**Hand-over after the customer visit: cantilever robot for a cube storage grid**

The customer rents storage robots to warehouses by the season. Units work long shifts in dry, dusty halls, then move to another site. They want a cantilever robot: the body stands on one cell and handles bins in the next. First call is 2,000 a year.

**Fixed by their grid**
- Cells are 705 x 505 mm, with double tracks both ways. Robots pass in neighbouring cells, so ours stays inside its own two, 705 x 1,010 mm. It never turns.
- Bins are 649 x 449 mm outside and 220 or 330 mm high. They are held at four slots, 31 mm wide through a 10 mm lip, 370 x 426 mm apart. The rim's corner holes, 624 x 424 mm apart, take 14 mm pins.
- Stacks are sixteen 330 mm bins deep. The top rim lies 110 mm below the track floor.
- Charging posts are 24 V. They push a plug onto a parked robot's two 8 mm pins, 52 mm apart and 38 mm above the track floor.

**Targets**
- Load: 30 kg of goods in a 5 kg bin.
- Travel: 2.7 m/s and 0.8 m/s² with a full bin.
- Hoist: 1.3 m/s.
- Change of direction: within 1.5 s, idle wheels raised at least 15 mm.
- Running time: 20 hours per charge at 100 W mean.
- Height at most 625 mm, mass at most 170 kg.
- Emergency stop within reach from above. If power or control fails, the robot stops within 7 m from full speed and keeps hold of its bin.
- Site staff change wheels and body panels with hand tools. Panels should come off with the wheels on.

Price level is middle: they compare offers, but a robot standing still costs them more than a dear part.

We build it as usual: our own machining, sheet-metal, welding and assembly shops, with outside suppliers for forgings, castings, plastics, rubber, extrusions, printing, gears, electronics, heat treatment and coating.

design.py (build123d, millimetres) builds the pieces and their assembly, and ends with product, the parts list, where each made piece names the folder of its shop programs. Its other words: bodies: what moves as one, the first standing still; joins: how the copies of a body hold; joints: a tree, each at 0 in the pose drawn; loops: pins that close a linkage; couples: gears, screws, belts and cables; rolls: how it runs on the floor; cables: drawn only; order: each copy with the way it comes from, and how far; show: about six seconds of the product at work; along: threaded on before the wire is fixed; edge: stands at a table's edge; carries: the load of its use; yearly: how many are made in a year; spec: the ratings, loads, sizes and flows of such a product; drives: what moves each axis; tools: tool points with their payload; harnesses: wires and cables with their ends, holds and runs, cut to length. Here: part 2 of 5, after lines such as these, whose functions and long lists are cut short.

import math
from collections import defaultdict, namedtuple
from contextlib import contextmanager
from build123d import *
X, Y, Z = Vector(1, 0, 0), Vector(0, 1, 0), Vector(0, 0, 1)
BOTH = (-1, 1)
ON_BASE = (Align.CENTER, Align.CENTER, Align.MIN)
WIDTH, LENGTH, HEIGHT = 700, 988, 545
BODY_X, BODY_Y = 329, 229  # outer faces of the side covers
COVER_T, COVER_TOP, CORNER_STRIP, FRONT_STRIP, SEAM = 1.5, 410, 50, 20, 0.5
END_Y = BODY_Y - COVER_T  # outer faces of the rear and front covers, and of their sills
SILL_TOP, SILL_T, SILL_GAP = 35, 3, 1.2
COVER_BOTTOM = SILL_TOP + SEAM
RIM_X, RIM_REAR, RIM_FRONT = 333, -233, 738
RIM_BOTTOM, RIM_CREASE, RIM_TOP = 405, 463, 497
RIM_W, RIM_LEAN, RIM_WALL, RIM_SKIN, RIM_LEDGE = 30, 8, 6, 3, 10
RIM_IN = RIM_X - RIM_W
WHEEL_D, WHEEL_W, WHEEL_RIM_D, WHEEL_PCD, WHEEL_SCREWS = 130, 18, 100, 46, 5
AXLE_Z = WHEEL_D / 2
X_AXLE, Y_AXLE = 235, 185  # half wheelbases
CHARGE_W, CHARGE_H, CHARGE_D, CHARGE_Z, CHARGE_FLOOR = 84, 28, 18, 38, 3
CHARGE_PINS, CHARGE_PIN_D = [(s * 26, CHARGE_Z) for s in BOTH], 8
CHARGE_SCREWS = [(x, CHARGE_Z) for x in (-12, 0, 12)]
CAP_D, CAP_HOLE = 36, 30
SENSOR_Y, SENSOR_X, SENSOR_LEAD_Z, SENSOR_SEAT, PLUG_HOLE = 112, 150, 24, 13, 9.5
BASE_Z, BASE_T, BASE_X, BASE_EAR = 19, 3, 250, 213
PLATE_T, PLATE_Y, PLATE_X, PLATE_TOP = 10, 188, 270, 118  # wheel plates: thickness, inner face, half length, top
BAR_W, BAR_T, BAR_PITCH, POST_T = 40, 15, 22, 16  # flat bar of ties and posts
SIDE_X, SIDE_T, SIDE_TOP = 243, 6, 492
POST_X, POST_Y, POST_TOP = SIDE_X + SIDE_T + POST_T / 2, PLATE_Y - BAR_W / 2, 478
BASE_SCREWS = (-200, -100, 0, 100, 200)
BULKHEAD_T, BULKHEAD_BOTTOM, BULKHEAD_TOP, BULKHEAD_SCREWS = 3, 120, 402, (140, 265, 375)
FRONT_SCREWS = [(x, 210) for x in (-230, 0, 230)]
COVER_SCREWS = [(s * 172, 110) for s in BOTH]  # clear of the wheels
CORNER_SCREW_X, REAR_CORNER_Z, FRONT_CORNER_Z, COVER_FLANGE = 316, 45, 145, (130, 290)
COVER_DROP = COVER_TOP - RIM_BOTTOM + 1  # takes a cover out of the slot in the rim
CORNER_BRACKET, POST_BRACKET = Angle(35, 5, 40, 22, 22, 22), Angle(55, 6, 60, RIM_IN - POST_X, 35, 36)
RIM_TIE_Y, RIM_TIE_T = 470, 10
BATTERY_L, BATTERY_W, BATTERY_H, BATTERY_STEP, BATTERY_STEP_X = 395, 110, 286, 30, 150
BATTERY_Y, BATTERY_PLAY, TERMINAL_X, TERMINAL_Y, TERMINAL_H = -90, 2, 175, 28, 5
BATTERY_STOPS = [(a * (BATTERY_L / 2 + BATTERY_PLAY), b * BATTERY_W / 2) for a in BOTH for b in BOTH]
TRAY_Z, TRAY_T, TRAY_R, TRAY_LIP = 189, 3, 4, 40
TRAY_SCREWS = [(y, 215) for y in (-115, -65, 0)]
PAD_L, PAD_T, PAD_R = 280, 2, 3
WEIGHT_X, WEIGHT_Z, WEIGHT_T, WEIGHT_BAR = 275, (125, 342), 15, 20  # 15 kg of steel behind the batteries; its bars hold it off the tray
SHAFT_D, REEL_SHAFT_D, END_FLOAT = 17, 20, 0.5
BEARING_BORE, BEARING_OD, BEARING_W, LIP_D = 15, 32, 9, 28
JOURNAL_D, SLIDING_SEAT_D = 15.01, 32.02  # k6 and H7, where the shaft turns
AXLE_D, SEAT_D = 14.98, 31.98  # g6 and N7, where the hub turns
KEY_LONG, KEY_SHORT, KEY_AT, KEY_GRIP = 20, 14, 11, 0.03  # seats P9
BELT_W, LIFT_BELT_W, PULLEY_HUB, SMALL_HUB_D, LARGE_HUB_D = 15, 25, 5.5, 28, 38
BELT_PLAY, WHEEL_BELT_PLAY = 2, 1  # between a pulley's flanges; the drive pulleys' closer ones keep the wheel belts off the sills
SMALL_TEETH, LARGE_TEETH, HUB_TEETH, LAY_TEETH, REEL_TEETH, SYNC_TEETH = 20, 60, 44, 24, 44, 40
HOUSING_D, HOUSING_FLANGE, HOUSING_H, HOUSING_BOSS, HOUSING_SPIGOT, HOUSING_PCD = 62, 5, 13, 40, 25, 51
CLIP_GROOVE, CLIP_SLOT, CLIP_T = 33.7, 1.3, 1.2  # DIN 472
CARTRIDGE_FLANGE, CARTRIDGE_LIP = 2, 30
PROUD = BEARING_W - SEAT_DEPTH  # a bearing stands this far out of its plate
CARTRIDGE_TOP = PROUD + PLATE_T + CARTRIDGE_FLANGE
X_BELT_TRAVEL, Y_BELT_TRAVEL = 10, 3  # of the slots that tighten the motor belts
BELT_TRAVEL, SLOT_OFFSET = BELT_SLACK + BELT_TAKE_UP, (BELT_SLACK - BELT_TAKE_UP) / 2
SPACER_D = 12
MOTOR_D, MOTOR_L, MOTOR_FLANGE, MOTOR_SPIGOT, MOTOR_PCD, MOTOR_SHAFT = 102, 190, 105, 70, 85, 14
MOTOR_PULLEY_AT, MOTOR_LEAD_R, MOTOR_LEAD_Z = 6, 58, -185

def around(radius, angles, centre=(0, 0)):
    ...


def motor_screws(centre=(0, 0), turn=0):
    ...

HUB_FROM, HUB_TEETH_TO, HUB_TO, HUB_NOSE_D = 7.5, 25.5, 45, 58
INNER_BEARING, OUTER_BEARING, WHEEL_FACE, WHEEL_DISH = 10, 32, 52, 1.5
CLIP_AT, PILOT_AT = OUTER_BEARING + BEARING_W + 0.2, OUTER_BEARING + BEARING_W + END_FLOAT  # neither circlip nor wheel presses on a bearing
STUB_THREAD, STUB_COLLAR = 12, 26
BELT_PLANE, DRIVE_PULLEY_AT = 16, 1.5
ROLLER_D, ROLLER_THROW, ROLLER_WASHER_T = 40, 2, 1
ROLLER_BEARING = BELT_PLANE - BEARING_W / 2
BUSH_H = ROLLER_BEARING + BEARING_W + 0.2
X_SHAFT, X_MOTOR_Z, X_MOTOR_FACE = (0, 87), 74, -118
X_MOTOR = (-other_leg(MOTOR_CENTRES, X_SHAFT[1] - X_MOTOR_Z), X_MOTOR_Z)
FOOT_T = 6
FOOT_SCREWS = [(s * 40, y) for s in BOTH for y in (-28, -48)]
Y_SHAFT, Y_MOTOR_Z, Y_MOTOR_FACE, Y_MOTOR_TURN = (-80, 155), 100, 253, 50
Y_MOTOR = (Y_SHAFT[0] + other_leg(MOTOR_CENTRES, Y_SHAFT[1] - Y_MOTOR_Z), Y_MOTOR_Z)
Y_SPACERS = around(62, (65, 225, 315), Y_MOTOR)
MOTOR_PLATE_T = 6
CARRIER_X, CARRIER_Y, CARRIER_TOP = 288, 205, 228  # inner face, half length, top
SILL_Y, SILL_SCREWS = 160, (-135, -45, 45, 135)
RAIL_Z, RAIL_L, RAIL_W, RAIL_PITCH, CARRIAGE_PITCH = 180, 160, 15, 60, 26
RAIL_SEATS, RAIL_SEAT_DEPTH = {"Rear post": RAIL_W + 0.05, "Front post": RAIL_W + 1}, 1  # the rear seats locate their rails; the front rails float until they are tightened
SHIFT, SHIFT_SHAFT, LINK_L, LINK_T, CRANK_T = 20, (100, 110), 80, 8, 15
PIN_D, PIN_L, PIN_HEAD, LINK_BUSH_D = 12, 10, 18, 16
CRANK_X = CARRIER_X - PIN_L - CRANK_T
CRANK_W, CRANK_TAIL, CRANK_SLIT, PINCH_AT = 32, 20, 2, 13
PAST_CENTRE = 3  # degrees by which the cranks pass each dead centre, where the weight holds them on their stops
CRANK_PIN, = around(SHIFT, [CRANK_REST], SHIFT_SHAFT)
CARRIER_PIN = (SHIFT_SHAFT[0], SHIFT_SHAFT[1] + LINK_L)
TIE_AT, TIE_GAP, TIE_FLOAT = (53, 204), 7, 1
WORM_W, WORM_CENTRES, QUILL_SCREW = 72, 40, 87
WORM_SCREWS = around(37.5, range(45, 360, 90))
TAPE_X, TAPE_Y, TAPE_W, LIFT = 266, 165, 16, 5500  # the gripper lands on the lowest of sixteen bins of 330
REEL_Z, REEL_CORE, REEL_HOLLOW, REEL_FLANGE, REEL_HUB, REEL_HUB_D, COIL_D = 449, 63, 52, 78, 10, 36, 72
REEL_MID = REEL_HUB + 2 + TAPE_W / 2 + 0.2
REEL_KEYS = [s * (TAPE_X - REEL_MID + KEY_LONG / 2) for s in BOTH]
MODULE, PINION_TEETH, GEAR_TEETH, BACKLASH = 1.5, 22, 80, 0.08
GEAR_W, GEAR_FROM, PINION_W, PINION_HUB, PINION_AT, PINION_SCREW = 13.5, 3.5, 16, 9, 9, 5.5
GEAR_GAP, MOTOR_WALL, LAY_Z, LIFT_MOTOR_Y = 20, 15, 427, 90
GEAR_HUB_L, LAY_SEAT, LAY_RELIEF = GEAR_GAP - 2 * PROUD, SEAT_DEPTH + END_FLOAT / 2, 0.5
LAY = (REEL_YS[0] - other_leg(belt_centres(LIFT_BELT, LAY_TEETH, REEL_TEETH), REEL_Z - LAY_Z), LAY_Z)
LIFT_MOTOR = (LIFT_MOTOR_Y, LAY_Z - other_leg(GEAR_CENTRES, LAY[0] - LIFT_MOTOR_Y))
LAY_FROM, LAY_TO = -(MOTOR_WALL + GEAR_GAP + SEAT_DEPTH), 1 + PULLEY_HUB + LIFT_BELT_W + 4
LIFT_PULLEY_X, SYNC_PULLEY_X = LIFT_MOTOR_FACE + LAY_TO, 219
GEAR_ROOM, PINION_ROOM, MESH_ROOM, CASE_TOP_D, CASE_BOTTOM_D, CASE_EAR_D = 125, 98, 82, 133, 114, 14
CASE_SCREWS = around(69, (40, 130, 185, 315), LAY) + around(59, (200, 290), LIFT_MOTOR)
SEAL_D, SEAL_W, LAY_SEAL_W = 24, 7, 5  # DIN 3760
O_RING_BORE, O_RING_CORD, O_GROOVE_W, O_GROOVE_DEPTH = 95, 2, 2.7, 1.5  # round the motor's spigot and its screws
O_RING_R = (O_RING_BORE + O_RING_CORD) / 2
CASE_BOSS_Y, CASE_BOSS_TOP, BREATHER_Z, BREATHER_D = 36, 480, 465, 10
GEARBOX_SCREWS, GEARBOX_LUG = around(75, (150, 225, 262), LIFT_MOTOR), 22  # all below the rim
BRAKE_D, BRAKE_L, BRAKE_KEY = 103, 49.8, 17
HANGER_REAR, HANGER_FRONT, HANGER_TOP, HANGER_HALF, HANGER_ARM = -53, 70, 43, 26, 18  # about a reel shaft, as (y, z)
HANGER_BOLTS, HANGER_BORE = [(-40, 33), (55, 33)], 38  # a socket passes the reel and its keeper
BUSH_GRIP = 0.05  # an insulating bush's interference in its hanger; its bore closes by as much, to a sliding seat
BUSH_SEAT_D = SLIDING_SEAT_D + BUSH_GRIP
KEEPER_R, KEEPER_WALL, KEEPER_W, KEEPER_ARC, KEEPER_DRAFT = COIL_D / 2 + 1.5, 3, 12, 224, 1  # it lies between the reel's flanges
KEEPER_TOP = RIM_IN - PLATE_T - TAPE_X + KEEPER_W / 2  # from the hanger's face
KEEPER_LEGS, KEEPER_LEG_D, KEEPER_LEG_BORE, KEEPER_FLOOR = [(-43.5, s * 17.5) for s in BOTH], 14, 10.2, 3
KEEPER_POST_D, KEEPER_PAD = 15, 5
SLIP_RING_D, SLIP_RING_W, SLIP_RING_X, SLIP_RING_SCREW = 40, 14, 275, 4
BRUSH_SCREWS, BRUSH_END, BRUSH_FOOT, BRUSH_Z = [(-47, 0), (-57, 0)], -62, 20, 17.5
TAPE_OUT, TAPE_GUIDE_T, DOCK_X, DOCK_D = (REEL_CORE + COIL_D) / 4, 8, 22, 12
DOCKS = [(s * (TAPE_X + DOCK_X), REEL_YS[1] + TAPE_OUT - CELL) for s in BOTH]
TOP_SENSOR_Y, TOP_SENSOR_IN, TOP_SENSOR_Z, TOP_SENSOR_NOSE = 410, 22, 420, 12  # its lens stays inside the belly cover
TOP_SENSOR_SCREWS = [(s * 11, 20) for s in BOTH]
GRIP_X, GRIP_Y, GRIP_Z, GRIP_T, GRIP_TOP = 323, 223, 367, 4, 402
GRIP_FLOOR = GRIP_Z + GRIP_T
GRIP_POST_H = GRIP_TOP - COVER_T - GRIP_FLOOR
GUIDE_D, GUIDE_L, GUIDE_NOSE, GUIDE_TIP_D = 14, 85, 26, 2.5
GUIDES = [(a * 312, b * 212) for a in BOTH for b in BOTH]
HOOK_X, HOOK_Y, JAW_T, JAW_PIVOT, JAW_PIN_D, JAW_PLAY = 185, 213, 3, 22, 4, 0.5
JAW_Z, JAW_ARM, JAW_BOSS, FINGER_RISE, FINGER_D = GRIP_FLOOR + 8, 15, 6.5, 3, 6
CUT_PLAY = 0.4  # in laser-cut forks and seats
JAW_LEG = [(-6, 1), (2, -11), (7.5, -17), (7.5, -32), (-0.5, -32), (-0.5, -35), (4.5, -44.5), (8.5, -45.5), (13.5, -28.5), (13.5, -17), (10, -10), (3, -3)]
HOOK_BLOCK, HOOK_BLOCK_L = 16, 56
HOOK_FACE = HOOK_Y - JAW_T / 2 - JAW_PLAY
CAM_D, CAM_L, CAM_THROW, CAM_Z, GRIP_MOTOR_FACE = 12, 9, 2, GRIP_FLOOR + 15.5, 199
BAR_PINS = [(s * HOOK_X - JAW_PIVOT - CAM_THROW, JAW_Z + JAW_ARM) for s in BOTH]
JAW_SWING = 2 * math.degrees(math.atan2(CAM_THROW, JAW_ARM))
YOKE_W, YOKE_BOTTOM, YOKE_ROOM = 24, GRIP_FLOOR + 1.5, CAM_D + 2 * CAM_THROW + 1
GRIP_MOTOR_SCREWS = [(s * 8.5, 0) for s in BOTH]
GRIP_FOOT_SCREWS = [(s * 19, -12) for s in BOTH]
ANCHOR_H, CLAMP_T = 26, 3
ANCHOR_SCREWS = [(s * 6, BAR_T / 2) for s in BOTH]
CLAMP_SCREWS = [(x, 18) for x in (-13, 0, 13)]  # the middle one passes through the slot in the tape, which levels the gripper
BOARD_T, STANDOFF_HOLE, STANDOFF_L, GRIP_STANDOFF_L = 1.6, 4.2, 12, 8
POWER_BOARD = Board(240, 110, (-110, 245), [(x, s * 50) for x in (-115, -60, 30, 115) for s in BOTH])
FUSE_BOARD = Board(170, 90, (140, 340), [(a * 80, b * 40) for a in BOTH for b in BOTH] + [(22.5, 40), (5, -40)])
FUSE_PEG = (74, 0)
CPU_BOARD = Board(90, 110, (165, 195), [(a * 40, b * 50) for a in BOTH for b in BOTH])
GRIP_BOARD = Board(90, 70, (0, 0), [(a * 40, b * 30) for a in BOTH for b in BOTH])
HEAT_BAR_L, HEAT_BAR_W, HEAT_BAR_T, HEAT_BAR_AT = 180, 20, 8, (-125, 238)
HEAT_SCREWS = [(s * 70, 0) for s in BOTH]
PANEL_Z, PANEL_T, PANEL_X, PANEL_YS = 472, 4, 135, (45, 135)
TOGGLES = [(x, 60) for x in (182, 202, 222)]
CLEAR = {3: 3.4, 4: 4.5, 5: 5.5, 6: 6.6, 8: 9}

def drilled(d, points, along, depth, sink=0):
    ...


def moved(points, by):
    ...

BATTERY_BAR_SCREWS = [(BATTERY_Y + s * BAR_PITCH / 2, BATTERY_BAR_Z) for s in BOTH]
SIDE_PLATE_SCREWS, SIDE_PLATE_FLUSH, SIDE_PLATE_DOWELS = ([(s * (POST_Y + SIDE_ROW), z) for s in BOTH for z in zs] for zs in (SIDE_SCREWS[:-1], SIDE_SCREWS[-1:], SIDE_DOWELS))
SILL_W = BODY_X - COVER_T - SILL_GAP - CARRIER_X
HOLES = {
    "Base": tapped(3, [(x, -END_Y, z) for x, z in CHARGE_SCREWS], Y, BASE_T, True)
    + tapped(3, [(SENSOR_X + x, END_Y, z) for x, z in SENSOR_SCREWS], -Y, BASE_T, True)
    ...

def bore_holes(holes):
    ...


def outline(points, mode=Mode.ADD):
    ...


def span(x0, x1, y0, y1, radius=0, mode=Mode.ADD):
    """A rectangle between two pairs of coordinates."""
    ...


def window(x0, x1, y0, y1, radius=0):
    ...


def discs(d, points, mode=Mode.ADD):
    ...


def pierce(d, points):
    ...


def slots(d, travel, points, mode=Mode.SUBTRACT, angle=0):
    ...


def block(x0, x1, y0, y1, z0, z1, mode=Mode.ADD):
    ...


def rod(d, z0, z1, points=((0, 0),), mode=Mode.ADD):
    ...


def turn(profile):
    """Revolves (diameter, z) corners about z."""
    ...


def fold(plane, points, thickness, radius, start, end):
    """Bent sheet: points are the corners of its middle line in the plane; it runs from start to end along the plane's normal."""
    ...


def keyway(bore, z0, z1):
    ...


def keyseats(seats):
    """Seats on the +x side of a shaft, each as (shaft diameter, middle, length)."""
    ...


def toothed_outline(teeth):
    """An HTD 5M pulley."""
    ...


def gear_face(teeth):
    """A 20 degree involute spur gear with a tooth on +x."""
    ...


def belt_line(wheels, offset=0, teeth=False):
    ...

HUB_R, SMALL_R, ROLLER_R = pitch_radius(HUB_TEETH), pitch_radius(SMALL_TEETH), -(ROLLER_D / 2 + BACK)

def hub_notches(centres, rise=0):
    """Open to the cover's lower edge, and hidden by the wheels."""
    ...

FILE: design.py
def side_cover():
    """The right-hand cover: it wraps round the rear corner, and butts the front cover.

    It comes off with the wheels on: its two screws out, it drops past the sills, leans out under the rim, and is lifted from behind the wheels.
    """
    x, rear, seam = BODY_X - COVER_T / 2, COVER_T / 2 - BODY_Y, END_Y - FRONT_STRIP
    low, high = COVER_FLANGE
    with BuildPart() as cover:
        fold(Plane.XY, [(BODY_X - CORNER_STRIP, rear), (x, rear), (x, seam)], COVER_T, COVER_T, COVER_BOTTOM, COVER_TOP)
        with BuildSketch(Plane.YZ.offset(x)):
            hub_notches((-Y_AXLE, Y_AXLE), SHIFT)
            span(seam - 5, BODY_Y, low - COVER_T, high + COVER_T)
        extrude(amount=COVER_T, both=True, mode=Mode.SUBTRACT)
        fold(Plane.XY, [(x, seam - 5), (x, seam - COVER_T / 2), (CORNER_SCREW_X - 7, seam - COVER_T / 2)], COVER_T, COVER_T, low, high)
        for y, d, z in ((rear, CLEAR[3], REAR_CORNER_Z), (seam, STANDOFF_HOLE, FRONT_CORNER_Z)):
            with BuildSketch(Plane.XZ.offset(-y)):
                discs(d, [(CORNER_SCREW_X, z)])
            extrude(amount=COVER_T, both=True, mode=Mode.SUBTRACT)
    return cover.part


def make_right_cover():
    with BuildPart() as cover:
        add(side_cover())
        with BuildSketch(Plane.YZ.offset(BODY_X)):  # room for the raised track sensor
            span(SENSOR_Y - 11, SENSOR_Y + 11, 0, SILL_TOP + SHIFT + 1, 2)
        extrude(amount=-COVER_T, mode=Mode.SUBTRACT)
    return cover.part


def make_left_cover():
    with BuildPart() as cover:
        add(side_cover())
        mirror(about=Plane.YZ, mode=Mode.REPLACE)
    return cover.part


def make_rear_cover():
    """After the side covers and the charge housing, it comes off as they do."""
    half = CORNER_SCREW_X + 8
    with BuildPart() as cover:
        with BuildSketch():
            span(-half, half, COVER_BOTTOM, COVER_TOP, 2)
            pierce(CAP_HOLE, [X_SHAFT])
            pierce(CLEAR[4], COVER_SCREWS)
            pierce(STANDOFF_HOLE, [(s * CORNER_SCREW_X, REAR_CORNER_Z) for s in BOTH])
            window(5 - CHARGE_W / 2, CHARGE_W / 2 - 5, 0, CHARGE_Z + CHARGE_PIN_D / 2 + COVER_DROP + 1, 3)
        extrude(amount=COVER_T)
        with BuildSketch():
            hub_notches((-X_AXLE, X_AXLE), COVER_DROP)
        extrude(amount=COVER_T, mode=Mode.SUBTRACT)
    return cover.part


FRONT_SPLIT, SPLIT_FOLD, SPLIT_HALF = WHEEL_D + 3, 12, 300  # the front cover is split above the wheels, so that both parts come off with the wheels on


def front_sheet(low, high, side):
    """Its returns lie flush with the side covers, and a fold stiffens its edge at the split. side is 1 above the split and -1 below it."""
    x, y, back = BODY_X - COVER_T / 2, END_Y - COVER_T / 2, END_Y - FRONT_STRIP + SEAM
    edge = low if side > 0 else high
    mid = edge + side * COVER_T / 2
    fold(Plane.XY, [(-x, back), (-x, y), (x, y), (x, back)], COVER_T, COVER_T, low, high)
    block(-SPLIT_HALF - COVER_T, SPLIT_HALF + COVER_T, back, BODY_Y, edge - side, mid + side * 4, Mode.SUBTRACT)
    fold(Plane.YZ, [(y, mid + side * 4), (y, mid), (y - SPLIT_FOLD, mid)], COVER_T, COVER_T, -SPLIT_HALF, SPLIT_HALF)


def make_upper_front_cover():
    y, top = END_Y - COVER_T / 2, BULKHEAD_TOP + COVER_T / 2
    back, half = END_Y - FRONT_STRIP + SEAM, BODY_X - 6
    with BuildPart() as cover:
        front_sheet(FRONT_SPLIT, RIM_BOTTOM - SEAM, 1)
        block(-half - COVER_T, half + COVER_T, back, BODY_Y, top - 4, RIM_BOTTOM, Mode.SUBTRACT)
        fold(Plane.YZ, [(y, top - 4), (y, top), (PLATE_Y + 12, top)], COVER_T, COVER_T, -half, half)
        rod(CLEAR[3] + 0.4, top - 2, top + 2, FRONT_SCREWS, Mode.SUBTRACT)
        with BuildSketch(Plane.XZ.offset(-y)):
            discs(CLEAR[3] + 0.4, [(s * CORNER_SCREW_X, FRONT_CORNER_Z) for s in BOTH])
        extrude(amount=COVER_T, both=True, mode=Mode.SUBTRACT)
    return cover.part


def make_lower_front_cover():
    """After the upper one, it lifts out from behind the wheels."""
    with BuildPart() as cover:
        front_sheet(COVER_BOTTOM, FRONT_SPLIT - SEAM, -1)
        with BuildSketch(Plane.XZ.offset(COVER_T / 2 - END_Y)):
            hub_notches((-X_AXLE, X_AXLE))
            discs(CLEAR[4], COVER_SCREWS)
        extrude(amount=COVER_T, both=True, mode=Mode.SUBTRACT)
        with BuildSketch(Plane.YZ):
            hub_notches([Y_AXLE], SHIFT)
        extrude(amount=RIM_X, both=True, mode=Mode.SUBTRACT)
    return cover.part


CAP_RISE, CAP_EDGE = 8, 2


def make_shaft_cap():
    with BuildPart() as cap:
        with BuildSketch(Plane.XZ):
            with BuildLine():
                Polyline((0, CAP_RISE), (0, -COVER_T), (CAP_HOLE / 2 - 0.1, -COVER_T), (CAP_HOLE / 2 - 0.1, 0), (CAP_D / 2, 0), (CAP_D / 2, CAP_EDGE))
                crown = (CAP_D / 2 - CAP_RISE + CAP_EDGE, CAP_RISE)
                TangentArc((CAP_D / 2, CAP_EDGE), crown, tangent=(0, 1))
                Line(crown, (0, CAP_RISE))
            make_face()
        revolve(axis=Axis.Z)
    return cap.part


CHARGE_WALL, CHARGE_DRAFT, CHARGE_BEVEL, CHARGE_FLARE = 3.5, 1, 5, 14  # the bevel outside and the flare inside lead the charger's plug in
CHARGE_HOLES = [(CHARGE_PIN_D + 1, moved(CHARGE_PINS, (0, -CHARGE_Z))), (CLEAR[3], moved(CHARGE_SCREWS, (0, -CHARGE_Z)))]


def make_charge_housing():
    waist = CHARGE_D - CHARGE_BEVEL
    with BuildPart() as housing:
        with BuildSketch(Plane.XY.offset(waist)) as outside:
            RectangleRounded(CHARGE_W, CHARGE_H, 5)
        extrude(outside.sketch, -waist, taper=-CHARGE_DRAFT)
        extrude(outside.sketch, CHARGE_BEVEL, taper=CHARGE_FLARE)
        with BuildSketch(Plane.XY.offset(waist)) as pocket:
            RectangleRounded(CHARGE_W - 2 * CHARGE_WALL, CHARGE_H - 2 * CHARGE_WALL, 2.5)
        extrude(pocket.sketch, CHARGE_FLOOR - waist, taper=CHARGE_DRAFT, mode=Mode.SUBTRACT)
        extrude(pocket.sketch, CHARGE_BEVEL, taper=-CHARGE_FLARE, mode=Mode.SUBTRACT)
        fillet(housing.edges().filter_by_position(Axis.Z, CHARGE_FLOOR - 0.1, CHARGE_FLOOR + 0.1), 0.8)
        for d, points in CHARGE_HOLES:
            rod(d, 0, CHARGE_FLOOR, points, Mode.SUBTRACT)
    return housing.part


# Chassis
def make_base():
    """Its upturned edges are the rear and front sills."""
    mid = BASE_Z - BASE_T / 2
    with BuildPart() as base:
        with BuildSketch(Plane.XY.offset(BASE_Z - BASE_T)):
            span(-PLATE_X, PLATE_X, -BASE_EAR, BASE_EAR)
            for s in BOTH:
                window(s * BASE_X, s * BODY_X, BAR_W - PLATE_Y, PLATE_Y - BAR_W, 6)
            pierce(CLEAR[5], [(x, s * (PLATE_Y + PLATE_T / 2)) for x in BASE_SCREWS for s in BOTH])
            slots(CLEAR[6], X_BELT_TRAVEL, moved(FOOT_SCREWS, (X_MOTOR[0], X_MOTOR_FACE)))
            slots(6, 70, [(x, y) for x in (-105, 150) for y in range(-60, 61, 15)])  # air for the motors
        extrude(amount=BASE_T)
        for s in BOTH:
            y = s * (END_Y - BASE_T / 2)
            fold(Plane.YZ, [(s * BASE_EAR, mid), (y, mid), (y, SILL_TOP)], BASE_T, BASE_T, -CARRIER_X - SILL_W, CARRIER_X + SILL_W)
        with BuildSketch(Plane.XZ.offset(END_Y)):  # the charge housing's lug
            span(CHARGE_SCREWS[0][0] - 8, CHARGE_SCREWS[-1][0] + 8, SILL_TOP - 5, CHARGE_Z + 5)
        extrude(amount=-BASE_T)
        with BuildSketch(Plane.XZ.offset(END_Y)):
            discs(CHARGE_PIN_D + 8, CHARGE_PINS)
        extrude(amount=-BASE_T, mode=Mode.SUBTRACT)
        with BuildSketch(Plane.XZ):  # the hubs pass here
            discs(2 * HUB_R + 2, [(s * X_AXLE, AXLE_Z) for s in BOTH])
        extrude(amount=BODY_Y, both=True, mode=Mode.SUBTRACT)
        bore_holes(HOLES["Base"])
    return base.part


def plug_notch(at):
    """A track sensor's lead passes here with its plug on."""
    window(at - 6, at + 6, 0, SENSOR_LEAD_Z + 6, 4)


def make_wheel_plate():
    with BuildPart() as plate:
        with BuildSketch():
            span(-PLATE_X, PLATE_X, BASE_Z, PLATE_TOP, 3)
            pierce(HOUSING_BOSS + CUT_PLAY, [X_SHAFT])
            plug_notch(-SENSOR_X)
            for s in BOTH:
                window(s * 75, s * 195, 45, 95, 12)
        extrude(amount=PLATE_T)
        bore_holes(HOLES["Wheel plate"])
    return plate.part


def post(name):
    """Its +y face looks out of the body. A rail's seat is milled in each side, so that it serves left and right."""
    with BuildPart() as bar:
        block(-POST_T / 2, POST_T / 2, -BAR_W / 2, BAR_W / 2, BASE_Z, POST_TOP)
        with BuildSketch(*[Plane.YZ.offset(s * POST_T / 2) for s in BOTH]):
            slots(RAIL_SEATS[name], RAIL_L, [(0, RAIL_Z)], Mode.ADD, 90)
        extrude(amount=RAIL_SEAT_DEPTH, both=True, mode=Mode.SUBTRACT)
        bore_holes(HOLES[name])
    return bar.part


def make_rear_post():
    return post("Rear post")


def make_front_post():
    return post("Front post")


def side_plate_outline():
    span(-PLATE_Y, PLATE_Y, BASE_Z, SIDE_TOP, 3)
    for s in BOTH:
        window(s * (PLATE_Y - 17), s * BODY_Y, AXLE_Z - 16, AXLE_Z + 16, 4)  # axle nut
        window(s * (PLATE_Y - BAR_W - 8), s * BODY_Y, COVER_TOP, HEIGHT, 4)  # post bracket
    window(Y_SHAFT[0] - 18, Y_SHAFT[0] + 18, Y_SHAFT[1] - SHIFT - 13, Y_SHAFT[1] + SHIFT + 13, 12)
    window(TIE_AT[0] - 12, TIE_AT[0] + 22, TIE_AT[1] - SHIFT - 24, TIE_AT[1] + SHIFT + 24, 4)
    window(-125, 10, 255, 385, 20)
    pierce(24, [CARRIER_PIN])  # the upper link pin goes in here
    pierce(CLEAR[6], SIDE_PLATE_SCREWS)
    slots(CLEAR[6], 16, moved(BATTERY_BAR_SCREWS, (0, 8 - BATTERY_PLAY)), angle=90)  # the bar is pressed down on the batteries, then tightened


def make_left_side_plate():
    with BuildPart() as plate:
        with BuildSketch():
            side_plate_outline()
            pierce(CLEAR[6], moved(WORM_SCREWS, SHIFT_SHAFT))
            slots(CLEAR[6], BELT_TRAVEL, moved(GEARBOX_SCREWS, (SLOT_OFFSET, 0)))  # the gearbox slides to tighten the lift belt
            slots(BRAKE_D + 3, BELT_TRAVEL, moved([LIFT_MOTOR], (SLOT_OFFSET, 0)))
            window(100, 138, 245, 285, 12)  # brake lead
        extrude(amount=SIDE_T)
        bore_holes(HOLES["Left side plate"])
    return plate.part


def make_right_side_plate():
    reach = MOTOR_FLANGE / 2 + 3
    with BuildPart() as plate:
        with BuildSketch():
            side_plate_outline()
            window(Y_MOTOR[0] - reach, Y_MOTOR[0] + reach, 0, Y_MOTOR_Z + SHIFT + reach + 2, 12)
        extrude(amount=SIDE_T)
        bore_holes(HOLES["Right side plate"])
    return plate.part


def cross_bar(name, start, end):
    with BuildPart() as bar:
        block(start, end, -BAR_W / 2, BAR_W / 2, -BAR_T / 2, BAR_T / 2)
        bore_holes(HOLES[name])
    return bar.part


def make_tie_bar():
    return cross_bar("Tie bar", TIE_GAP - CARRIER_X, CARRIER_X)


def make_battery_bar():
    return cross_bar("Battery bar", -SIDE_X, SIDE_X)


def make_battery_pad():
    with BuildPart() as pad:
        with BuildSketch():
            RectangleRounded(PAD_L, BAR_W, PAD_R)
        extrude(amount=PAD_T)
    return pad.part


def make_counterweight():
    """A steel plate with two bars welded on, screwed to the rear posts."""
    low, high = WEIGHT_Z
    with BuildPart() as weight:
        with BuildSketch(Plane.XY.offset(WEIGHT_BAR)):
            span(-WEIGHT_X, WEIGHT_X, low, high, 3)
        extrude(amount=WEIGHT_T)
        for s in BOTH:
            block(s * POST_X - POST_T / 2, s * POST_X + POST_T / 2, low + 10, high - 10, 0, WEIGHT_BAR)
        bore_holes(HOLES["Counterweight"])
    return weight.part


STOP_SCREWS = [(x + math.copysign(CORNER_BRACKET.first, x), y + s * CORNER_BRACKET.pitch / 2) for x, y in BATTERY_STOPS for s in BOTH]


def make_battery_tray():
    mid, x, y = -TRAY_T / 2, SIDE_X - TRAY_T / 2, BATTERY_W + BATTERY_PLAY + TRAY_T / 2
    flat_x, flat_y = x - TRAY_R - 4, y - TRAY_R - 4
    with BuildPart() as tray:
        fold(Plane.YZ, [(-y, TRAY_LIP), (-y, mid), (y, mid), (y, TRAY_LIP)], TRAY_T, TRAY_R, -flat_x, flat_x)
        fold(Plane.XZ, [(-x, TRAY_LIP), (-x, mid), (x, mid), (x, TRAY_LIP)], TRAY_T, TRAY_R, -flat_y, flat_y)
        with BuildSketch(Plane.YZ):
            discs(CLEAR[5], moved(TRAY_SCREWS, (-BATTERY_Y, -TRAY_Z)))
        extrude(amount=SIDE_X, both=True, mode=Mode.SUBTRACT)
        rod(CLEAR[5], -TRAY_T, 0, STOP_SCREWS, Mode.SUBTRACT)
    return tray.part


def make_bulkhead():
    y, top, half = PLATE_Y + BULKHEAD_T / 2, BULKHEAD_TOP - BULKHEAD_T / 2, POST_X + POST_T / 2
    with BuildPart() as sheet:
        fold(Plane.YZ, [(y, BULKHEAD_BOTTOM), (y, top), (BODY_Y - 7, top)], BULKHEAD_T, 4, -half, half)
        with BuildSketch(Plane.XZ.offset(-y)):
            discs(CLEAR[5], [(s * POST_X, z) for s in BOTH for z in BULKHEAD_SCREWS])
            discs(CLEAR[4], moved(HEAT_SCREWS, HEAT_BAR_AT))
            for board in (POWER_BOARD, FUSE_BOARD, CPU_BOARD):
                discs(STANDOFF_HOLE, moved(board.holes, board.at))
        extrude(amount=BULKHEAD_T, both=True, mode=Mode.SUBTRACT)
        bore_holes(HOLES["Bulkhead"])
    return sheet.part


def make_heat_bar():
    with BuildPart() as bar:
        Box(HEAT_BAR_L, HEAT_BAR_W, HEAT_BAR_T, align=ON_BASE)
        bore_holes(HOLES["Heat bar"])
    return bar.part


def make_control_panel():
    x, z = SIDE_X - PANEL_T / 2, PANEL_Z - PANEL_T / 2
    with BuildPart() as panel:
        fold(Plane.XZ, [(PANEL_X, z), (x, z), (x, z - 28)], PANEL_T, PANEL_T, -PANEL_YS[1], -PANEL_YS[0])
        rod(6.2, z - 2, z + 2, TOGGLES, Mode.SUBTRACT)
        bore_holes(HOLES["Control panel"])
    return panel.part


def angle_bracket(name, angle):
    with BuildPart() as bracket:
        with BuildSketch():
            span(0, angle.leg, 0, angle.t)
            span(0, angle.t, 0, angle.leg)
        extrude(amount=angle.length / 2, both=True)
        bore_holes(HOLES[name])
    return bracket.part


def make_corner_bracket():
    return angle_bracket("Corner bracket", CORNER_BRACKET)


def make_tie_bracket():
    """Its wide holes let the tie bar take the spacing that the rails give."""
    return angle_bracket("Tie bracket", CORNER_BRACKET)


def make_post_bracket():
    return angle_bracket("Post bracket", POST_BRACKET)


def make_rim_tie():
    with BuildPart() as tie:
        Box(2 * (RIM_IN - RIM_LEDGE - 1), BAR_W, RIM_TIE_T, align=ON_BASE)
        bore_holes(HOLES["Rim tie"])
    return tie.part


# Turned pieces, as (diameter, z) corners
def tube(bore, d, length, edge=0.3):
    return [(bore, 0), (d - 2 * edge, 0), (d, edge), (d, length - edge), (d - 2 * edge, length), (bore, length)]


def shouldered(shoulder, end, middle=SHAFT_D):
    half = [(middle, shoulder), (JOURNAL_D, shoulder), (JOURNAL_D, end - 0.5), (JOURNAL_D - 1, end), (0, end)]
    return [(d, -z) for d, z in half[::-1]] + half


WHEEL_BACK, WHEEL_PILOT, WHEEL_SEAT = WHEEL_FACE - WHEEL_W, BEARING_OD - 0.06, HUB_NOSE_D + 2
PULLEY_L = PULLEY_HUB + BELT_W + WHEEL_BELT_PLAY + 2
DRIVE_AT = PLATE_T + DRIVE_PULLEY_AT
HOUSING_SEAT = HOUSING_H - BEARING_W
CHARGE_TAIL, CHARGE_TIP, CHARGE_COLLAR, CHARGE_NECK = 30, 43, 3, (5.5, 22.5)  # the neck passes the wheel belt
REEL_SHAFT = shouldered(RIM_IN - HOUSING_H, RIM_IN - HOUSING_SEAT, REEL_SHAFT_D)
REEL_BORE = REEL_SHAFT_D + 0.04
PROFILES = {
    "Wheel": [
        (0, HUB_TO), (25, HUB_TO), (26, PILOT_AT), (WHEEL_PILOT - 1, PILOT_AT), (WHEEL_PILOT, PILOT_AT + 0.5), (WHEEL_PILOT, HUB_TO), (WHEEL_SEAT, HUB_TO),
        (WHEEL_SEAT + 6, HUB_TO + 1.5), (90, HUB_TO + 1.5), (92, WHEEL_BACK), (WHEEL_RIM_D, WHEEL_BACK), (WHEEL_RIM_D, WHEEL_FACE), (93, WHEEL_FACE), (90, WHEEL_FACE - WHEEL_DISH), (0, WHEEL_FACE - WHEEL_DISH),
    ],
    "Guide pin": [(0, -GUIDE_L), (GUIDE_TIP_D, -GUIDE_L), (GUIDE_D, GUIDE_NOSE - GUIDE_L), (GUIDE_D, 0), (6, 0), (6, 2.5), (8, 2.5), (8, 11), (6, 12), (0, 12)],
    "Charge pin": [
        (0, -CHARGE_TAIL), (4.6, -CHARGE_TAIL), (6, 0.7 - CHARGE_TAIL), (6, 0), (CHARGE_PIN_D, 0), (CHARGE_PIN_D, CHARGE_NECK[0]), (6, CHARGE_NECK[0]),
        (6, CHARGE_NECK[1]), (CHARGE_PIN_D, CHARGE_NECK[1]), (CHARGE_PIN_D, CHARGE_TIP - 1.5), (5, CHARGE_TIP), (0, CHARGE_TIP),
    ],
    "Stub axle": [
        (0, -24), (9.6, -24), (STUB_THREAD, -22.8), (STUB_THREAD, -9.5), (9.6, -9.5), (9.6, -6), (STUB_THREAD - 0.03, -6), (STUB_THREAD - 0.03, 0),
        (STUB_COLLAR, 0), (STUB_COLLAR, 5), (19, 5), (19, INNER_BEARING), (AXLE_D, INNER_BEARING), (AXLE_D, CLIP_AT), (14.3, CLIP_AT),
        (14.3, CLIP_AT + 1.1), (AXLE_D, CLIP_AT + 1.1), (AXLE_D, HUB_TO - 1.5), (14, HUB_TO - 1), (0, HUB_TO - 1),
    ],
    "Bearing spacer": tube(LIP_D, BEARING_OD - 0.2, OUTER_BEARING - INNER_BEARING - BEARING_W),  # between the outer rings
    "Roller": [
        (BEARING_OD + 1, -4), (ROLLER_D - 1, -4), (ROLLER_D, -3.5), (ROLLER_D, 13), (LIP_D, 13), (LIP_D, BEARING_W), (SEAT_D, BEARING_W),
        (SEAT_D, 0), (CLIP_GROOVE, 0), (CLIP_GROOVE, -CLIP_SLOT), (SEAT_D, -CLIP_SLOT), (SEAT_D, -3.5),
    ],
    "Roller bush": [(0, 0), (19, 0), (19, ROLLER_BEARING), (BEARING_BORE - 0.03, ROLLER_BEARING), (BEARING_BORE - 0.03, BUSH_H - 0.5), (14, BUSH_H), (0, BUSH_H)],
    "Motor spacer": tube(CLEAR[6], SPACER_D, CARRIER_X - Y_MOTOR_FACE - MOTOR_PLATE_T),
    "Bearing housing": [
        (21.5, -3.5), (HOUSING_SPIGOT - 1, -3.5), (HOUSING_SPIGOT - 0.1, -3), (HOUSING_SPIGOT - 0.1, 0), (HOUSING_D, 0), (HOUSING_D, HOUSING_FLANGE), (HOUSING_BOSS, HOUSING_FLANGE),
        (HOUSING_BOSS, HOUSING_H - 0.5), (HOUSING_BOSS - 1, HOUSING_H), (BEARING_OD + 1, HOUSING_H), (SLIDING_SEAT_D, HOUSING_H - 0.5),
        (SLIDING_SEAT_D, HOUSING_SEAT - END_FLOAT), (21.5, HOUSING_SEAT - END_FLOAT),
    ],
    "Bearing cartridge": [  # it slides off its bearing, and a motor belt then passes over the shaft's end
        (BEARING_OD + 1, -1.5), (HOUSING_BOSS, -1.5), (HOUSING_BOSS, PROUD + PLATE_T), (HOUSING_D, PROUD + PLATE_T), (HOUSING_D, CARTRIDGE_TOP), (CARTRIDGE_LIP, CARTRIDGE_TOP),
        (CARTRIDGE_LIP, BEARING_W + END_FLOAT), (SLIDING_SEAT_D, BEARING_W + END_FLOAT), (SLIDING_SEAT_D, -1),
    ],
    "X shaft": shouldered(PLATE_Y - PROUD, PLATE_Y + DRIVE_AT + PULLEY_L),
    "Y shaft": shouldered(CARRIER_X - PROUD, CARRIER_X + DRIVE_AT + PULLEY_L),
    "Shift shaft": shouldered(SIDE_X + SIDE_T + HOUSING_SEAT, CRANK_X + CRANK_T + 0.5),
    "Rear reel shaft": REEL_SHAFT,
    "Front reel shaft": REEL_SHAFT,
    "Lay shaft": moved(tube(0, JOURNAL_D, LAY_TO - LAY_FROM, 0.5), (0, LAY_FROM)),
    "Reel": [
        (REEL_BORE, 0), (REEL_HUB_D - 1, 0), (REEL_HUB_D, 0.5), (REEL_HUB_D, REEL_HUB), (REEL_FLANGE, REEL_HUB), (REEL_FLANGE, REEL_HUB + 2), (REEL_CORE, REEL_HUB + 2),
        (REEL_CORE, REEL_MID + 8.2), (REEL_FLANGE, REEL_MID + 8.2), (REEL_FLANGE, REEL_MID + 10.2), (REEL_HOLLOW, REEL_MID + 10.2), (REEL_HOLLOW, REEL_HUB + 4), (REEL_BORE, REEL_HUB + 4),
    ],
    "Slip ring": tube(REEL_BORE, SLIP_RING_D, SLIP_RING_W),
    "Insulating bush": [  # it keeps a live reel shaft's bearing off its hanger, and lies under no bolt
        (25, 0), (HANGER_BORE - 1, 0), (HANGER_BORE + BUSH_GRIP, 0.5), (HANGER_BORE + BUSH_GRIP, PLATE_T), (HOUSING_BOSS, PLATE_T), (HOUSING_BOSS, HOUSING_H),
        (BEARING_OD + 1, HOUSING_H), (BUSH_SEAT_D, HOUSING_H - 0.5), (BUSH_SEAT_D, HOUSING_SEAT - END_FLOAT), (25, HOUSING_SEAT - END_FLOAT),
    ],
    "Keeper post": [
        (CLEAR[4], 0), (9.4, 0), (10, 0.3), (10, KEEPER_TOP - KEEPER_W), (KEEPER_POST_D - 1, KEEPER_TOP - KEEPER_W), (KEEPER_POST_D, KEEPER_TOP - KEEPER_W + 0.5),
        (KEEPER_POST_D, KEEPER_TOP), (CLEAR[4], KEEPER_TOP),
    ],
    "Charge bush": [(6.2, -4.5), (9, -4.5), (9.9, -4), (9.9, 0), (14, 0), (14, CHARGE_COLLAR), (6.2, CHARGE_COLLAR)],
    "Docking cone": [(0, 0), (DOCK_D, 0), (DOCK_D, 9), (4, 18), (0, 18)],
    "Eccentric": tube(0, CAM_D, CAM_L),
}
STUDS = {"Stub axle": (STUB_THREAD, -24, -9.5), "Guide pin": (8, 12, 2.5), "Charge pin": (6, -CHARGE_TAIL, 17 - CHARGE_TAIL)}  # thread, tip, end
KEYSEATS = {  # shaft diameter, middle, length
    "X shaft": [(BEARING_BORE, s * (PLATE_Y + DRIVE_AT + KEY_AT), KEY_LONG) for s in BOTH] + [(SHAFT_D, MOTOR_PULLEY_AT + KEY_AT - X_MOTOR_FACE, KEY_LONG)],
    "Y shaft": [(BEARING_BORE, s * (CARRIER_X + DRIVE_AT + KEY_AT), KEY_LONG) for s in BOTH] + [(SHAFT_D, MOTOR_PULLEY_AT + KEY_AT + Y_MOTOR_FACE, KEY_LONG)],
    "Shift shaft": [(BEARING_BORE, s * (CRANK_X + CRANK_T / 2), KEY_SHORT) for s in BOTH] + [(SHAFT_D, k * WORM_W / 4 - SIDE_X, KEY_LONG) for k in (1, 3)],
    "Rear reel shaft": [(REEL_SHAFT_D, x, KEY_LONG) for x in (LIFT_PULLEY_X - KEY_AT, SYNC_PULLEY_X + KEY_AT, *REEL_KEYS)],
    "Front reel shaft": [(REEL_SHAFT_D, x, KEY_LONG) for x in (SYNC_PULLEY_X + KEY_AT, *REEL_KEYS)],
    "Lay shaft": [(BEARING_BORE, -MOTOR_WALL - GEAR_GAP / 2, KEY_SHORT), (BEARING_BORE, LAY_TO - KEY_AT, KEY_LONG)],
}


def turned(name):
    with BuildPart() as piece:
        turn(PROFILES[name])
        keyseats(KEYSEATS.get(name, []))
        if name in HOLES:
            bore_holes(HOLES[name])
    return piece.part

def round_wheel(wheel, *more):
    """The inside corners of the casting."""
    corners = [(25, HUB_TO), (90, HUB_TO + 1.5), *more]
    fillet(wheel.edges().filter_by(GeomType.CIRCLE).filter_by(lambda e: (round(2 * e.radius), round(e.arc_center.Z, 1)) in corners), 1)


def make_wheel():
    with BuildPart() as wheel:
        add(turned("Wheel"))
        round_wheel(wheel)
    return wheel.part


def make_guide_pin():
    with BuildPart() as pin:
        with BuildSketch(Plane.XZ):
            with BuildLine():
                centre, tip, *shank = [(d / 2, z) for d, z in PROFILES["Guide pin"]]
                Polyline(*shank, centre, tip)
                TangentArc(shank[0], tip, tangent=(0, -1))
            make_face()
        revolve(axis=Axis.Z)
    return pin.part


def make_charge_pin():
    return turned("Charge pin")


def make_stub_axle():
    return turned("Stub axle")


def make_bearing_spacer():
    return turned("Bearing spacer")


def make_roller():
    return turned("Roller")


def make_roller_bush():
    return turned("Roller bush")


def make_motor_spacer():
    return turned("Motor spacer")


def make_bearing_housing():
    return turned("Bearing housing")


def make_bearing_cartridge():
    return turned("Bearing cartridge")


def make_x_shaft():
    return turned("X shaft")


def make_y_shaft():
    return turned("Y shaft")


def make_shift_shaft():
    return turned("Shift shaft")


def make_rear_reel_shaft():
    return turned("Rear reel shaft")


def make_front_reel_shaft():
    return turned("Front reel shaft")


def make_lay_shaft():
    return turned("Lay shaft")


def make_slip_ring():
    return turned("Slip ring")


def make_charge_bush():
    return turned("Charge bush")


def make_docking_cone():
    return turned("Docking cone")


def make_eccentric():
    return turned("Eccentric")


def make_reel():
    with BuildPart() as reel:
        add(turned("Reel"))
        keyway(REEL_SHAFT_D, 0, REEL_HUB + 4)
    return reel.part


TYRE_EDGE, TYRE_RING_D, TYRE_RING_R = 3, 108, 0.8


def make_tyre():
    """A hard tread compound, 90 Shore A."""
    with BuildPart() as tyre:
        Cylinder(WHEEL_D / 2, WHEEL_W)
        fillet(tyre.edges().filter_by(GeomType.CIRCLE), TYRE_EDGE)
        Hole(WHEEL_RIM_D / 2)
        with Locations(*[(0, 0, s * WHEEL_W / 2) for s in BOTH]):
            Torus(TYRE_RING_D / 2, TYRE_RING_R, mode=Mode.SUBTRACT)
    return tyre.part


# Drives
HUB_BORE = [(LIP_D, HUB_FROM), (LIP_D, INNER_BEARING), (SEAT_D, INNER_BEARING), (SEAT_D, HUB_TO - 0.5), (BEARING_OD + 1, HUB_TO)]
HUB_NOSE = [(HUB_NOSE_D - 1, HUB_TO), (HUB_NOSE_D, HUB_TO - 0.5), (HUB_NOSE_D, HUB_TEETH_TO)]


def make_wheel_hub():
    with BuildPart() as hub:
        with BuildSketch(Plane.XY.offset(HUB_FROM)):
            outline(toothed_outline(HUB_TEETH))
            Circle(BEARING_OD / 2 + 2, mode=Mode.SUBTRACT)
        extrude(amount=HUB_TEETH_TO - HUB_FROM)
        turn(HUB_BORE + HUB_NOSE + [(HUB_NOSE_D - 4, HUB_FROM)])
        bore_holes(HOLES["Wheel hub"])
    return hub.part


def make_motor_foot():
    """The motor's face lies on y = 0."""
    half, z = MOTOR_FLANGE / 2 + 1, BASE_Z + FOOT_T / 2
    with BuildPart() as foot:
        fold(Plane.YZ, [(-58, z), (-FOOT_T / 2, z), (-FOOT_T / 2, X_MOTOR_Z + 48)], FOOT_T, FOOT_T, -half, half)
        with BuildSketch(Plane.XZ):
            discs(MOTOR_SPIGOT + 0.3, [(0, X_MOTOR_Z)])
        extrude(amount=FOOT_T, mode=Mode.SUBTRACT)
        bore_holes(HOLES["Motor foot"])
    return foot.part


def make_motor_plate():
    with BuildPart() as plate:
        with BuildSketch():
            discs(MOTOR_FLANGE, [Y_MOTOR])
            for point in Y_SPACERS:
                SlotCenterPoint((Vector(point) + Vector(Y_MOTOR)) / 2, point, 20)
            pierce(MOTOR_SPIGOT + 0.3, [Y_MOTOR])
            pierce(CLEAR[6], motor_screws(Y_MOTOR, Y_MOTOR_TURN))
        extrude(amount=MOTOR_PLATE_T)
        bore_holes(HOLES["Motor plate"])
    return plate.part


def make_carrier():
    """Left and right are alike; the right one takes the Y motor, which slides to tighten its belt."""
    with BuildPart() as plate:
        with BuildSketch():
            span(-CARRIER_Y, CARRIER_Y, BASE_Z, CARRIER_TOP, 6)
            pierce(HOUSING_BOSS + CUT_PLAY, [Y_SHAFT])
            plug_notch(SENSOR_Y)
            slots(7.2, Y_BELT_TRAVEL, Y_SPACERS)
            stop = SHIFT_SHAFT[0] - PIN_HEAD / 2 - SHIFT * math.sin(math.radians(PAST_CENTRE))  # the crank pin's head comes to rest here, up and down
            window(stop, stop + SHIFT + PIN_HEAD + 4, SHIFT_SHAFT[1] - 11, CRANK_PIN[1] + 11, 6)
            window(-145, -65, 45, 115, 12)
            window(-20, 75, 72, 138, 12)
            window(-45, 10, 158, 202, 12)
        extrude(amount=PLATE_T)
        bore_holes(HOLES["Carrier"])
    return plate.part


def sill(name):
    with BuildPart() as angle:
        with BuildSketch(Plane.XZ):
            span(0, SILL_W, BASE_Z - SILL_T, BASE_Z)
            span(SILL_W - SILL_T, SILL_W, BASE_Z, SILL_TOP)
        extrude(amount=SILL_Y, both=True)
        bore_holes(HOLES[name])
    return angle.part


def make_right_sill():
    return sill("Right sill")


def make_left_sill():
    return sill("Left sill")


def crank_blank():
    with BuildPart() as blank:
        with BuildSketch():
            span(-CRANK_TAIL, SHIFT - 5, -CRANK_W / 2, CRANK_W / 2)
            discs(CRANK_W, [(SHIFT - 5, 0)])
        extrude(amount=CRANK_T)
    return blank.part


def make_crank():
    """Its slit hub clamps the shaft and carries the torque; the key times it."""
    with BuildPart() as crank:
        add(crank_blank())
        block(-CRANK_TAIL, 0, -CRANK_SLIT / 2, CRANK_SLIT / 2, 0, CRANK_T, Mode.SUBTRACT)
        bore_holes(HOLES["Crank"])
        keyway(BEARING_BORE, 0, CRANK_T)
    return crank.part


def make_link():
    with BuildPart() as link:
        with BuildSketch():
            slots(28, LINK_L, [(LINK_L / 2, 0)], Mode.ADD)
        extrude(amount=LINK_T)
        bore_holes(HOLES["Link"])
    return link.part


def gearbox_outline():
    ends = [(LAY, CASE_TOP_D / 2), (LIFT_MOTOR, CASE_BOTTOM_D / 2)]
    add(Face(belt_line(ends)))
    discs(CASE_EAR_D, CASE_SCREWS)


def gearbox_plate(name, thickness, seat_face, bores, lugs=()):
    """Behind the lay shaft's bearing seat a relief clears the inner ring."""
    with BuildPart() as plate:
        with BuildSketch():
            gearbox_outline()
            for point in lugs:
                SlotCenterPoint((Vector(point) + Vector(LIFT_MOTOR)) / 2, point, GEARBOX_LUG)
            for d, centre in bores:
                pierce(d, [centre])
        extrude(amount=thickness)
        for d, depth in ((SLIDING_SEAT_D, LAY_SEAT), (LIP_D, LAY_SEAT + LAY_RELIEF)):
            rod(d, seat_face - depth, seat_face + depth, [LAY], Mode.SUBTRACT)
        bore_holes(HOLES[name])
    return plate.part


def ungrooved_motor_plate():
    return gearbox_plate("Gearbox motor plate", MOTOR_WALL, 0, [(MOTOR_SPIGOT, LIFT_MOTOR), (SEAL_D, LAY)])


def make_gearbox_motor_plate():
    """It holds the lay shaft's lip seal, and an O-ring under the motor's flange."""
    with BuildPart() as plate:
        add(ungrooved_motor_plate())
        with BuildSketch(Plane.XY.offset(MOTOR_WALL)):
            discs(2 * O_RING_R + O_GROOVE_W, [LIFT_MOTOR])
            pierce(2 * O_RING_R - O_GROOVE_W, [LIFT_MOTOR])
        extrude(amount=-O_GROOVE_DEPTH, mode=Mode.SUBTRACT)
    return plate.part


def make_gearbox_brake_plate():
    """The lay shaft's seat is blind, and the brake's screws get thread sealant."""
    return gearbox_plate("Gearbox brake plate", PLATE_T, PLATE_T, [(SEAL_D, LIFT_MOTOR)], GEARBOX_SCREWS)


def make_gearbox_case(gear_room=GEAR_ROOM):
    """The wall between the two plates. Its faces get flange sealant, and 60 ml of fluid gear grease go in at the breather's port."""
    with BuildPart() as case:
        with BuildSketch():
            gearbox_outline()
            span(CASE_BOSS_Y, LAY[0], CASE_SCREWS[2][1], CASE_BOSS_TOP, 4)
            pierce(gear_room, [LAY])
            pierce(PINION_ROOM, [LIFT_MOTOR])
            SlotCenterPoint((Vector(LAY) + Vector(LIFT_MOTOR)) / 2, LAY, MESH_ROOM, mode=Mode.SUBTRACT)
        extrude(amount=GEAR_GAP)
        bore_holes(HOLES["Gearbox case"])
    return case.part


def make_pinion():
    with BuildPart() as pinion:
        rod(SMALL_HUB_D, 0, PINION_HUB)
        extrude(Pos(0, 0, PINION_HUB) * gear_face(PINION_TEETH), PINION_W, dir=Z)
        Hole(MOTOR_SHAFT / 2)
        keyway(MOTOR_SHAFT, 0, PINION_HUB + PINION_W)
        bore_holes(HOLES["Pinion"])
    return pinion.part


GEAR_HUB_D = 26
GEAR_HOLES = drilled(25, [(*p, GEAR_FROM) for p in around(35, range(30, 360, 60))], Z, GEAR_W)


def make_gear():
    """A shim at each end of its hub bears on a bearing's inner ring."""
    with BuildPart() as gear:
        rod(GEAR_HUB_D, 1, GEAR_HUB_L - 1)
        extrude(Pos(0, 0, GEAR_FROM) * gear_face(GEAR_TEETH), GEAR_W, dir=Z)
        Hole(BEARING_BORE / 2)
        keyway(BEARING_BORE, 0, GEAR_HUB_L)
        bore_holes(GEAR_HOLES)
    return gear.part


def hanger(name, travel=0):
    """It is bolted to the rim, metal on metal, and carries a reel shaft's bearing and a reel's keeper. It comes out downward with its shaft."""
    with BuildPart() as plate:
        with BuildSketch():
            span(HANGER_REAR, HANGER_HALF, -HANGER_HALF, HANGER_TOP, 5)
            span(HANGER_REAR, HANGER_FRONT, HANGER_ARM, HANGER_TOP, 5)
            window(BRUSH_END, -29, -10, 10, 3)  # brush holder
            pierce(HANGER_BORE, [(0, 0)])
            if travel:
                slots(7.2, travel, moved(HANGER_BOLTS, (SLOT_OFFSET, 0)))
        extrude(amount=PLATE_T)
        bore_holes(HOLES[name])
    return plate.part


def make_rear_hanger():
    """Its round holes stop it against the lift belt's pull."""
    return hanger("Rear hanger")


def make_front_hanger():
    """It slides to tighten the reel belt."""
    return hanger("Front hanger", BELT_TRAVEL)


def make_insulating_bush():
    return turned("Insulating bush")


def keeper_moulding():
    """A slack tape springs out against it, still between the flanges, where the sensor in its pad sees it. Its mouth passes the empty reel's core."""
    middle = KEEPER_R + KEEPER_WALL / 2
    with BuildPart() as keeper:
        with BuildSketch(Plane.XY.offset(KEEPER_TOP)) as band:
            with BuildLine(mode=Mode.PRIVATE):
                arc = CenterArc((0, 0), middle, 180 - KEEPER_ARC / 2, KEEPER_ARC)
            SlotArc(arc, KEEPER_WALL)
            span(-KEEPER_R - KEEPER_PAD, -KEEPER_R - 0.5, -5, 5)
            for leg in map(Vector, KEEPER_LEGS):
                with Locations(leg.normalized() * (middle + KEEPER_WALL)):
                    Rectangle(2 * KEEPER_WALL, 7, rotation=math.degrees(math.atan2(leg.Y, leg.X)))
            fillet([v for v in band.vertices() if v.X < 0 and math.isclose(math.hypot(v.X, v.Y), KEEPER_R + KEEPER_WALL, abs_tol=0.01)], 1)
        extrude(amount=-KEEPER_W, taper=KEEPER_DRAFT)
        for d, depth, mode in ((KEEPER_LEG_D, KEEPER_TOP, Mode.ADD), (KEEPER_LEG_BORE, KEEPER_TOP - KEEPER_FLOOR, Mode.SUBTRACT)):
            with Locations(*[(*leg, KEEPER_TOP - depth) for leg in KEEPER_LEGS]):
                Cone(d / 2 - depth * math.tan(math.radians(KEEPER_DRAFT)), d / 2, depth, align=ON_BASE, mode=mode)
        fillet(keeper.edges().filter_by(GeomType.CIRCLE).filter_by_position(Axis.Z, KEEPER_FLOOR - 0.1, KEEPER_FLOOR + 0.1), 0.6)
        rod(CLEAR[4], 0, KEEPER_FLOOR, KEEPER_LEGS, Mode.SUBTRACT)
    return keeper.part


def make_tape_keeper():
    with BuildPart() as keeper:
        add(keeper_moulding())
        bore_holes(HOLES["Tape keeper"])
    return keeper.part


def make_keeper_post():
    """It stands in the keeper's mouth."""
    return turned("Keeper post")


def make_tape_guide():
    """It keeps a live tape off the belly cover; the front two take the gripper's docking cones."""
    with BuildPart() as guide:
        with BuildSketch():
            span(-15, DOCK_X + 11.5, -14, 14, 4)
            window(-TAPE_W / 2 - 1.5, TAPE_W / 2 + 1.5, -3, 3, 1)
            pierce(DOCK_D + 1.5, [(DOCK_X, 0)])
        extrude(amount=TAPE_GUIDE_T)
        bore_holes(HOLES["Tape guide"])
    return guide.part


def make_sensor_bracket():
    with BuildPart() as bracket:
        fold(Plane.XZ, [(-TOP_SENSOR_IN - 10, 1.5), (-1.5, 1.5), (-1.5, 28)], 3, 4, -18, 18)
        with BuildSketch(Plane.YZ):
            discs(CLEAR[4], TOP_SENSOR_SCREWS)
        extrude(amount=-3, mode=Mode.SUBTRACT)
        bore_holes(HOLES["Sensor bracket"])
    return bracket.part


# Gripper
def make_gripper_plate():
    with BuildPart() as plate:
        with BuildSketch():
            RectangleRounded(2 * (GRIP_X - 2), 2 * (GRIP_Y - 2), 3)
            pierce(8.5, GUIDES)
            pierce(STANDOFF_HOLE, GRIP_BOARD.holes)
            for a in BOTH:
                for b in BOTH:
                    window(a * HOOK_X - 26, a * HOOK_X + 26, b * (HOOK_FACE - 0.5), b * (GRIP_Y + 5), 1.5)
                    pierce(CLEAR[5], [(a * TAPE_X + x, b * (TAPE_Y + y)) for x, y in ANCHOR_SCREWS])
        extrude(amount=GRIP_T)
        bore_holes(HOLES["Gripper plate"])
    return plate.part


def make_gripper_cover():
    x, y, top = GRIP_X - COVER_T / 2, GRIP_Y - COVER_T / 2, GRIP_TOP - COVER_T / 2
    with BuildPart() as cover:
        fold(Plane.YZ, [(-y, GRIP_Z), (-y, top), (y, top), (y, GRIP_Z)], COVER_T, COVER_T, 3.5 - x, x - 3.5)
        fold(Plane.XZ, [(-x, GRIP_Z), (-x, top), (x, top), (x, GRIP_Z)], COVER_T, COVER_T, 3.5 - y, y - 3.5)
        with BuildSketch(Plane.XY.offset(top)):
            discs(CLEAR[4], GUIDES + DOCKS)
            with GridLocations(2 * TAPE_X, 2 * TAPE_Y, 2, 2):  # the live tapes pass well clear
                RectangleRounded(TAPE_W + 14, 14, 4)
        extrude(amount=COVER_T, both=True, mode=Mode.SUBTRACT)
    return cover.part


def make_gripper_post():
    with BuildPart() as bar:
        Box(HOOK_BLOCK, HOOK_BLOCK, GRIP_POST_H, align=ON_BASE)
        bore_holes(HOLES["Gripper post"])
    return bar.part


def make_hook_block():
    with BuildPart() as bar:
        block(-HOOK_BLOCK_L / 2, HOOK_BLOCK_L / 2, -HOOK_BLOCK, 0, 0, HOOK_BLOCK)
        bore_holes(HOLES["Hook block"])
    return bar.part


FINGER_SLOPE = math.degrees(math.atan2(FINGER_RISE, JAW_PIVOT))
OPEN_LEG = [tuple(Vector(p).rotate(Axis.Z, JAW_SWING))[:2] for p in JAW_LEG]


def make_leading_jaw():
    """The bar swings its arm; its round finger works the trailing jaw."""
    with BuildPart() as jaw:
        with BuildSketch() as blank:
            outline(OPEN_LEG)
            fillet(blank.vertices(), 0.8)
            Circle(JAW_BOSS)
            SlotCenterPoint((-CAM_THROW / 2, JAW_ARM / 2), (-CAM_THROW, JAW_ARM), 9)
            SlotCenterPoint((JAW_PIVOT / 2, FINGER_RISE / 2), (JAW_PIVOT, FINGER_RISE), 4)
            discs(FINGER_D, [(JAW_PIVOT, FINGER_RISE)])
        extrude(amount=JAW_T)
        bore_holes(HOLES["Leading jaw"])
    return jaw.part


def make_trailing_jaw():
    with BuildPart() as jaw:
        with BuildSketch() as blank:
            outline([(-x, y) for x, y in OPEN_LEG])
            fillet(blank.vertices(), 0.8)
            Circle(JAW_BOSS)
            with Locations(Rot(0, 0, -FINGER_SLOPE)):
                span(-JAW_PIVOT - 2.5, 2, -JAW_BOSS - 0.3, JAW_BOSS + 0.3, 1)
                slots(FINGER_D + CUT_PLAY, 10, [(-JAW_PIVOT - 4, 0)])
        extrude(amount=JAW_T)
        bore_holes(HOLES["Trailing jaw"])
    return jaw.part


def make_jaw_bar():
    """The eccentric turns all round in its closed yoke, whose foot cuts the beam of a sensor at each end of its stroke."""
    (left, z), (right, _) = BAR_PINS
    with BuildPart() as bar:
        with BuildSketch():
            span(left - 6, right + 6, z - 5.5, z + 5.5, 4)
            span(-CAM_THROW - YOKE_W / 2, -CAM_THROW + YOKE_W / 2, YOKE_BOTTOM, z, 1)
            with Locations((-CAM_THROW, CAM_Z)):
                RectangleRounded(CAM_D + CUT_PLAY, YOKE_ROOM, 3, mode=Mode.SUBTRACT)
        extrude(amount=JAW_T)
        bore_holes(HOLES["Jaw bar"])
    return bar.part


def make_gripper_motor_bracket():
    z = CAM_Z - GRIP_FLOOR
    with BuildPart() as bracket:
        fold(Plane.YZ, [(-19, 1), (1, 1), (1, z + 9)], 2, 2, -25, 25)
        rod(CLEAR[4], 0, 2, GRIP_FOOT_SCREWS, Mode.SUBTRACT)
        with BuildSketch(Plane.XZ):
            discs(7.2, [(0, z)])
            discs(CLEAR[3], moved(GRIP_MOTOR_SCREWS, (0, z)))
        extrude(amount=-2, mode=Mode.SUBTRACT)
    return bracket.part


def make_tape_anchor():
    with BuildPart() as anchor:
        block(-BAR_W / 2, BAR_W / 2, 0, BAR_T, 0, ANCHOR_H)
        bore_holes(HOLES["Tape anchor"])
    return anchor.part


def make_tape_clamp():
    with BuildPart() as clamp:
        with BuildSketch():
            span(-BAR_W / 2, BAR_W / 2, 8, ANCHOR_H, 2)
            pierce(CLEAR[4], CLAMP_SCREWS)
        extrude(amount=CLAMP_T)
    return clamp.part


# Bare circuit boards
def bare_board(board):
    with BuildPart() as laminate:
        with BuildSketch():
            Rectangle(board.w, board.h)
            pierce(3.2, board.holes)
        extrude(amount=BOARD_T)
    return laminate.part


def make_power_board():
    return bare_board(POWER_BOARD)


def make_fuse_board():
    with BuildPart() as laminate:
        add(bare_board(FUSE_BOARD))
        rod(2.4, 0, BOARD_T, [FUSE_PEG], Mode.SUBTRACT)
    return laminate.part
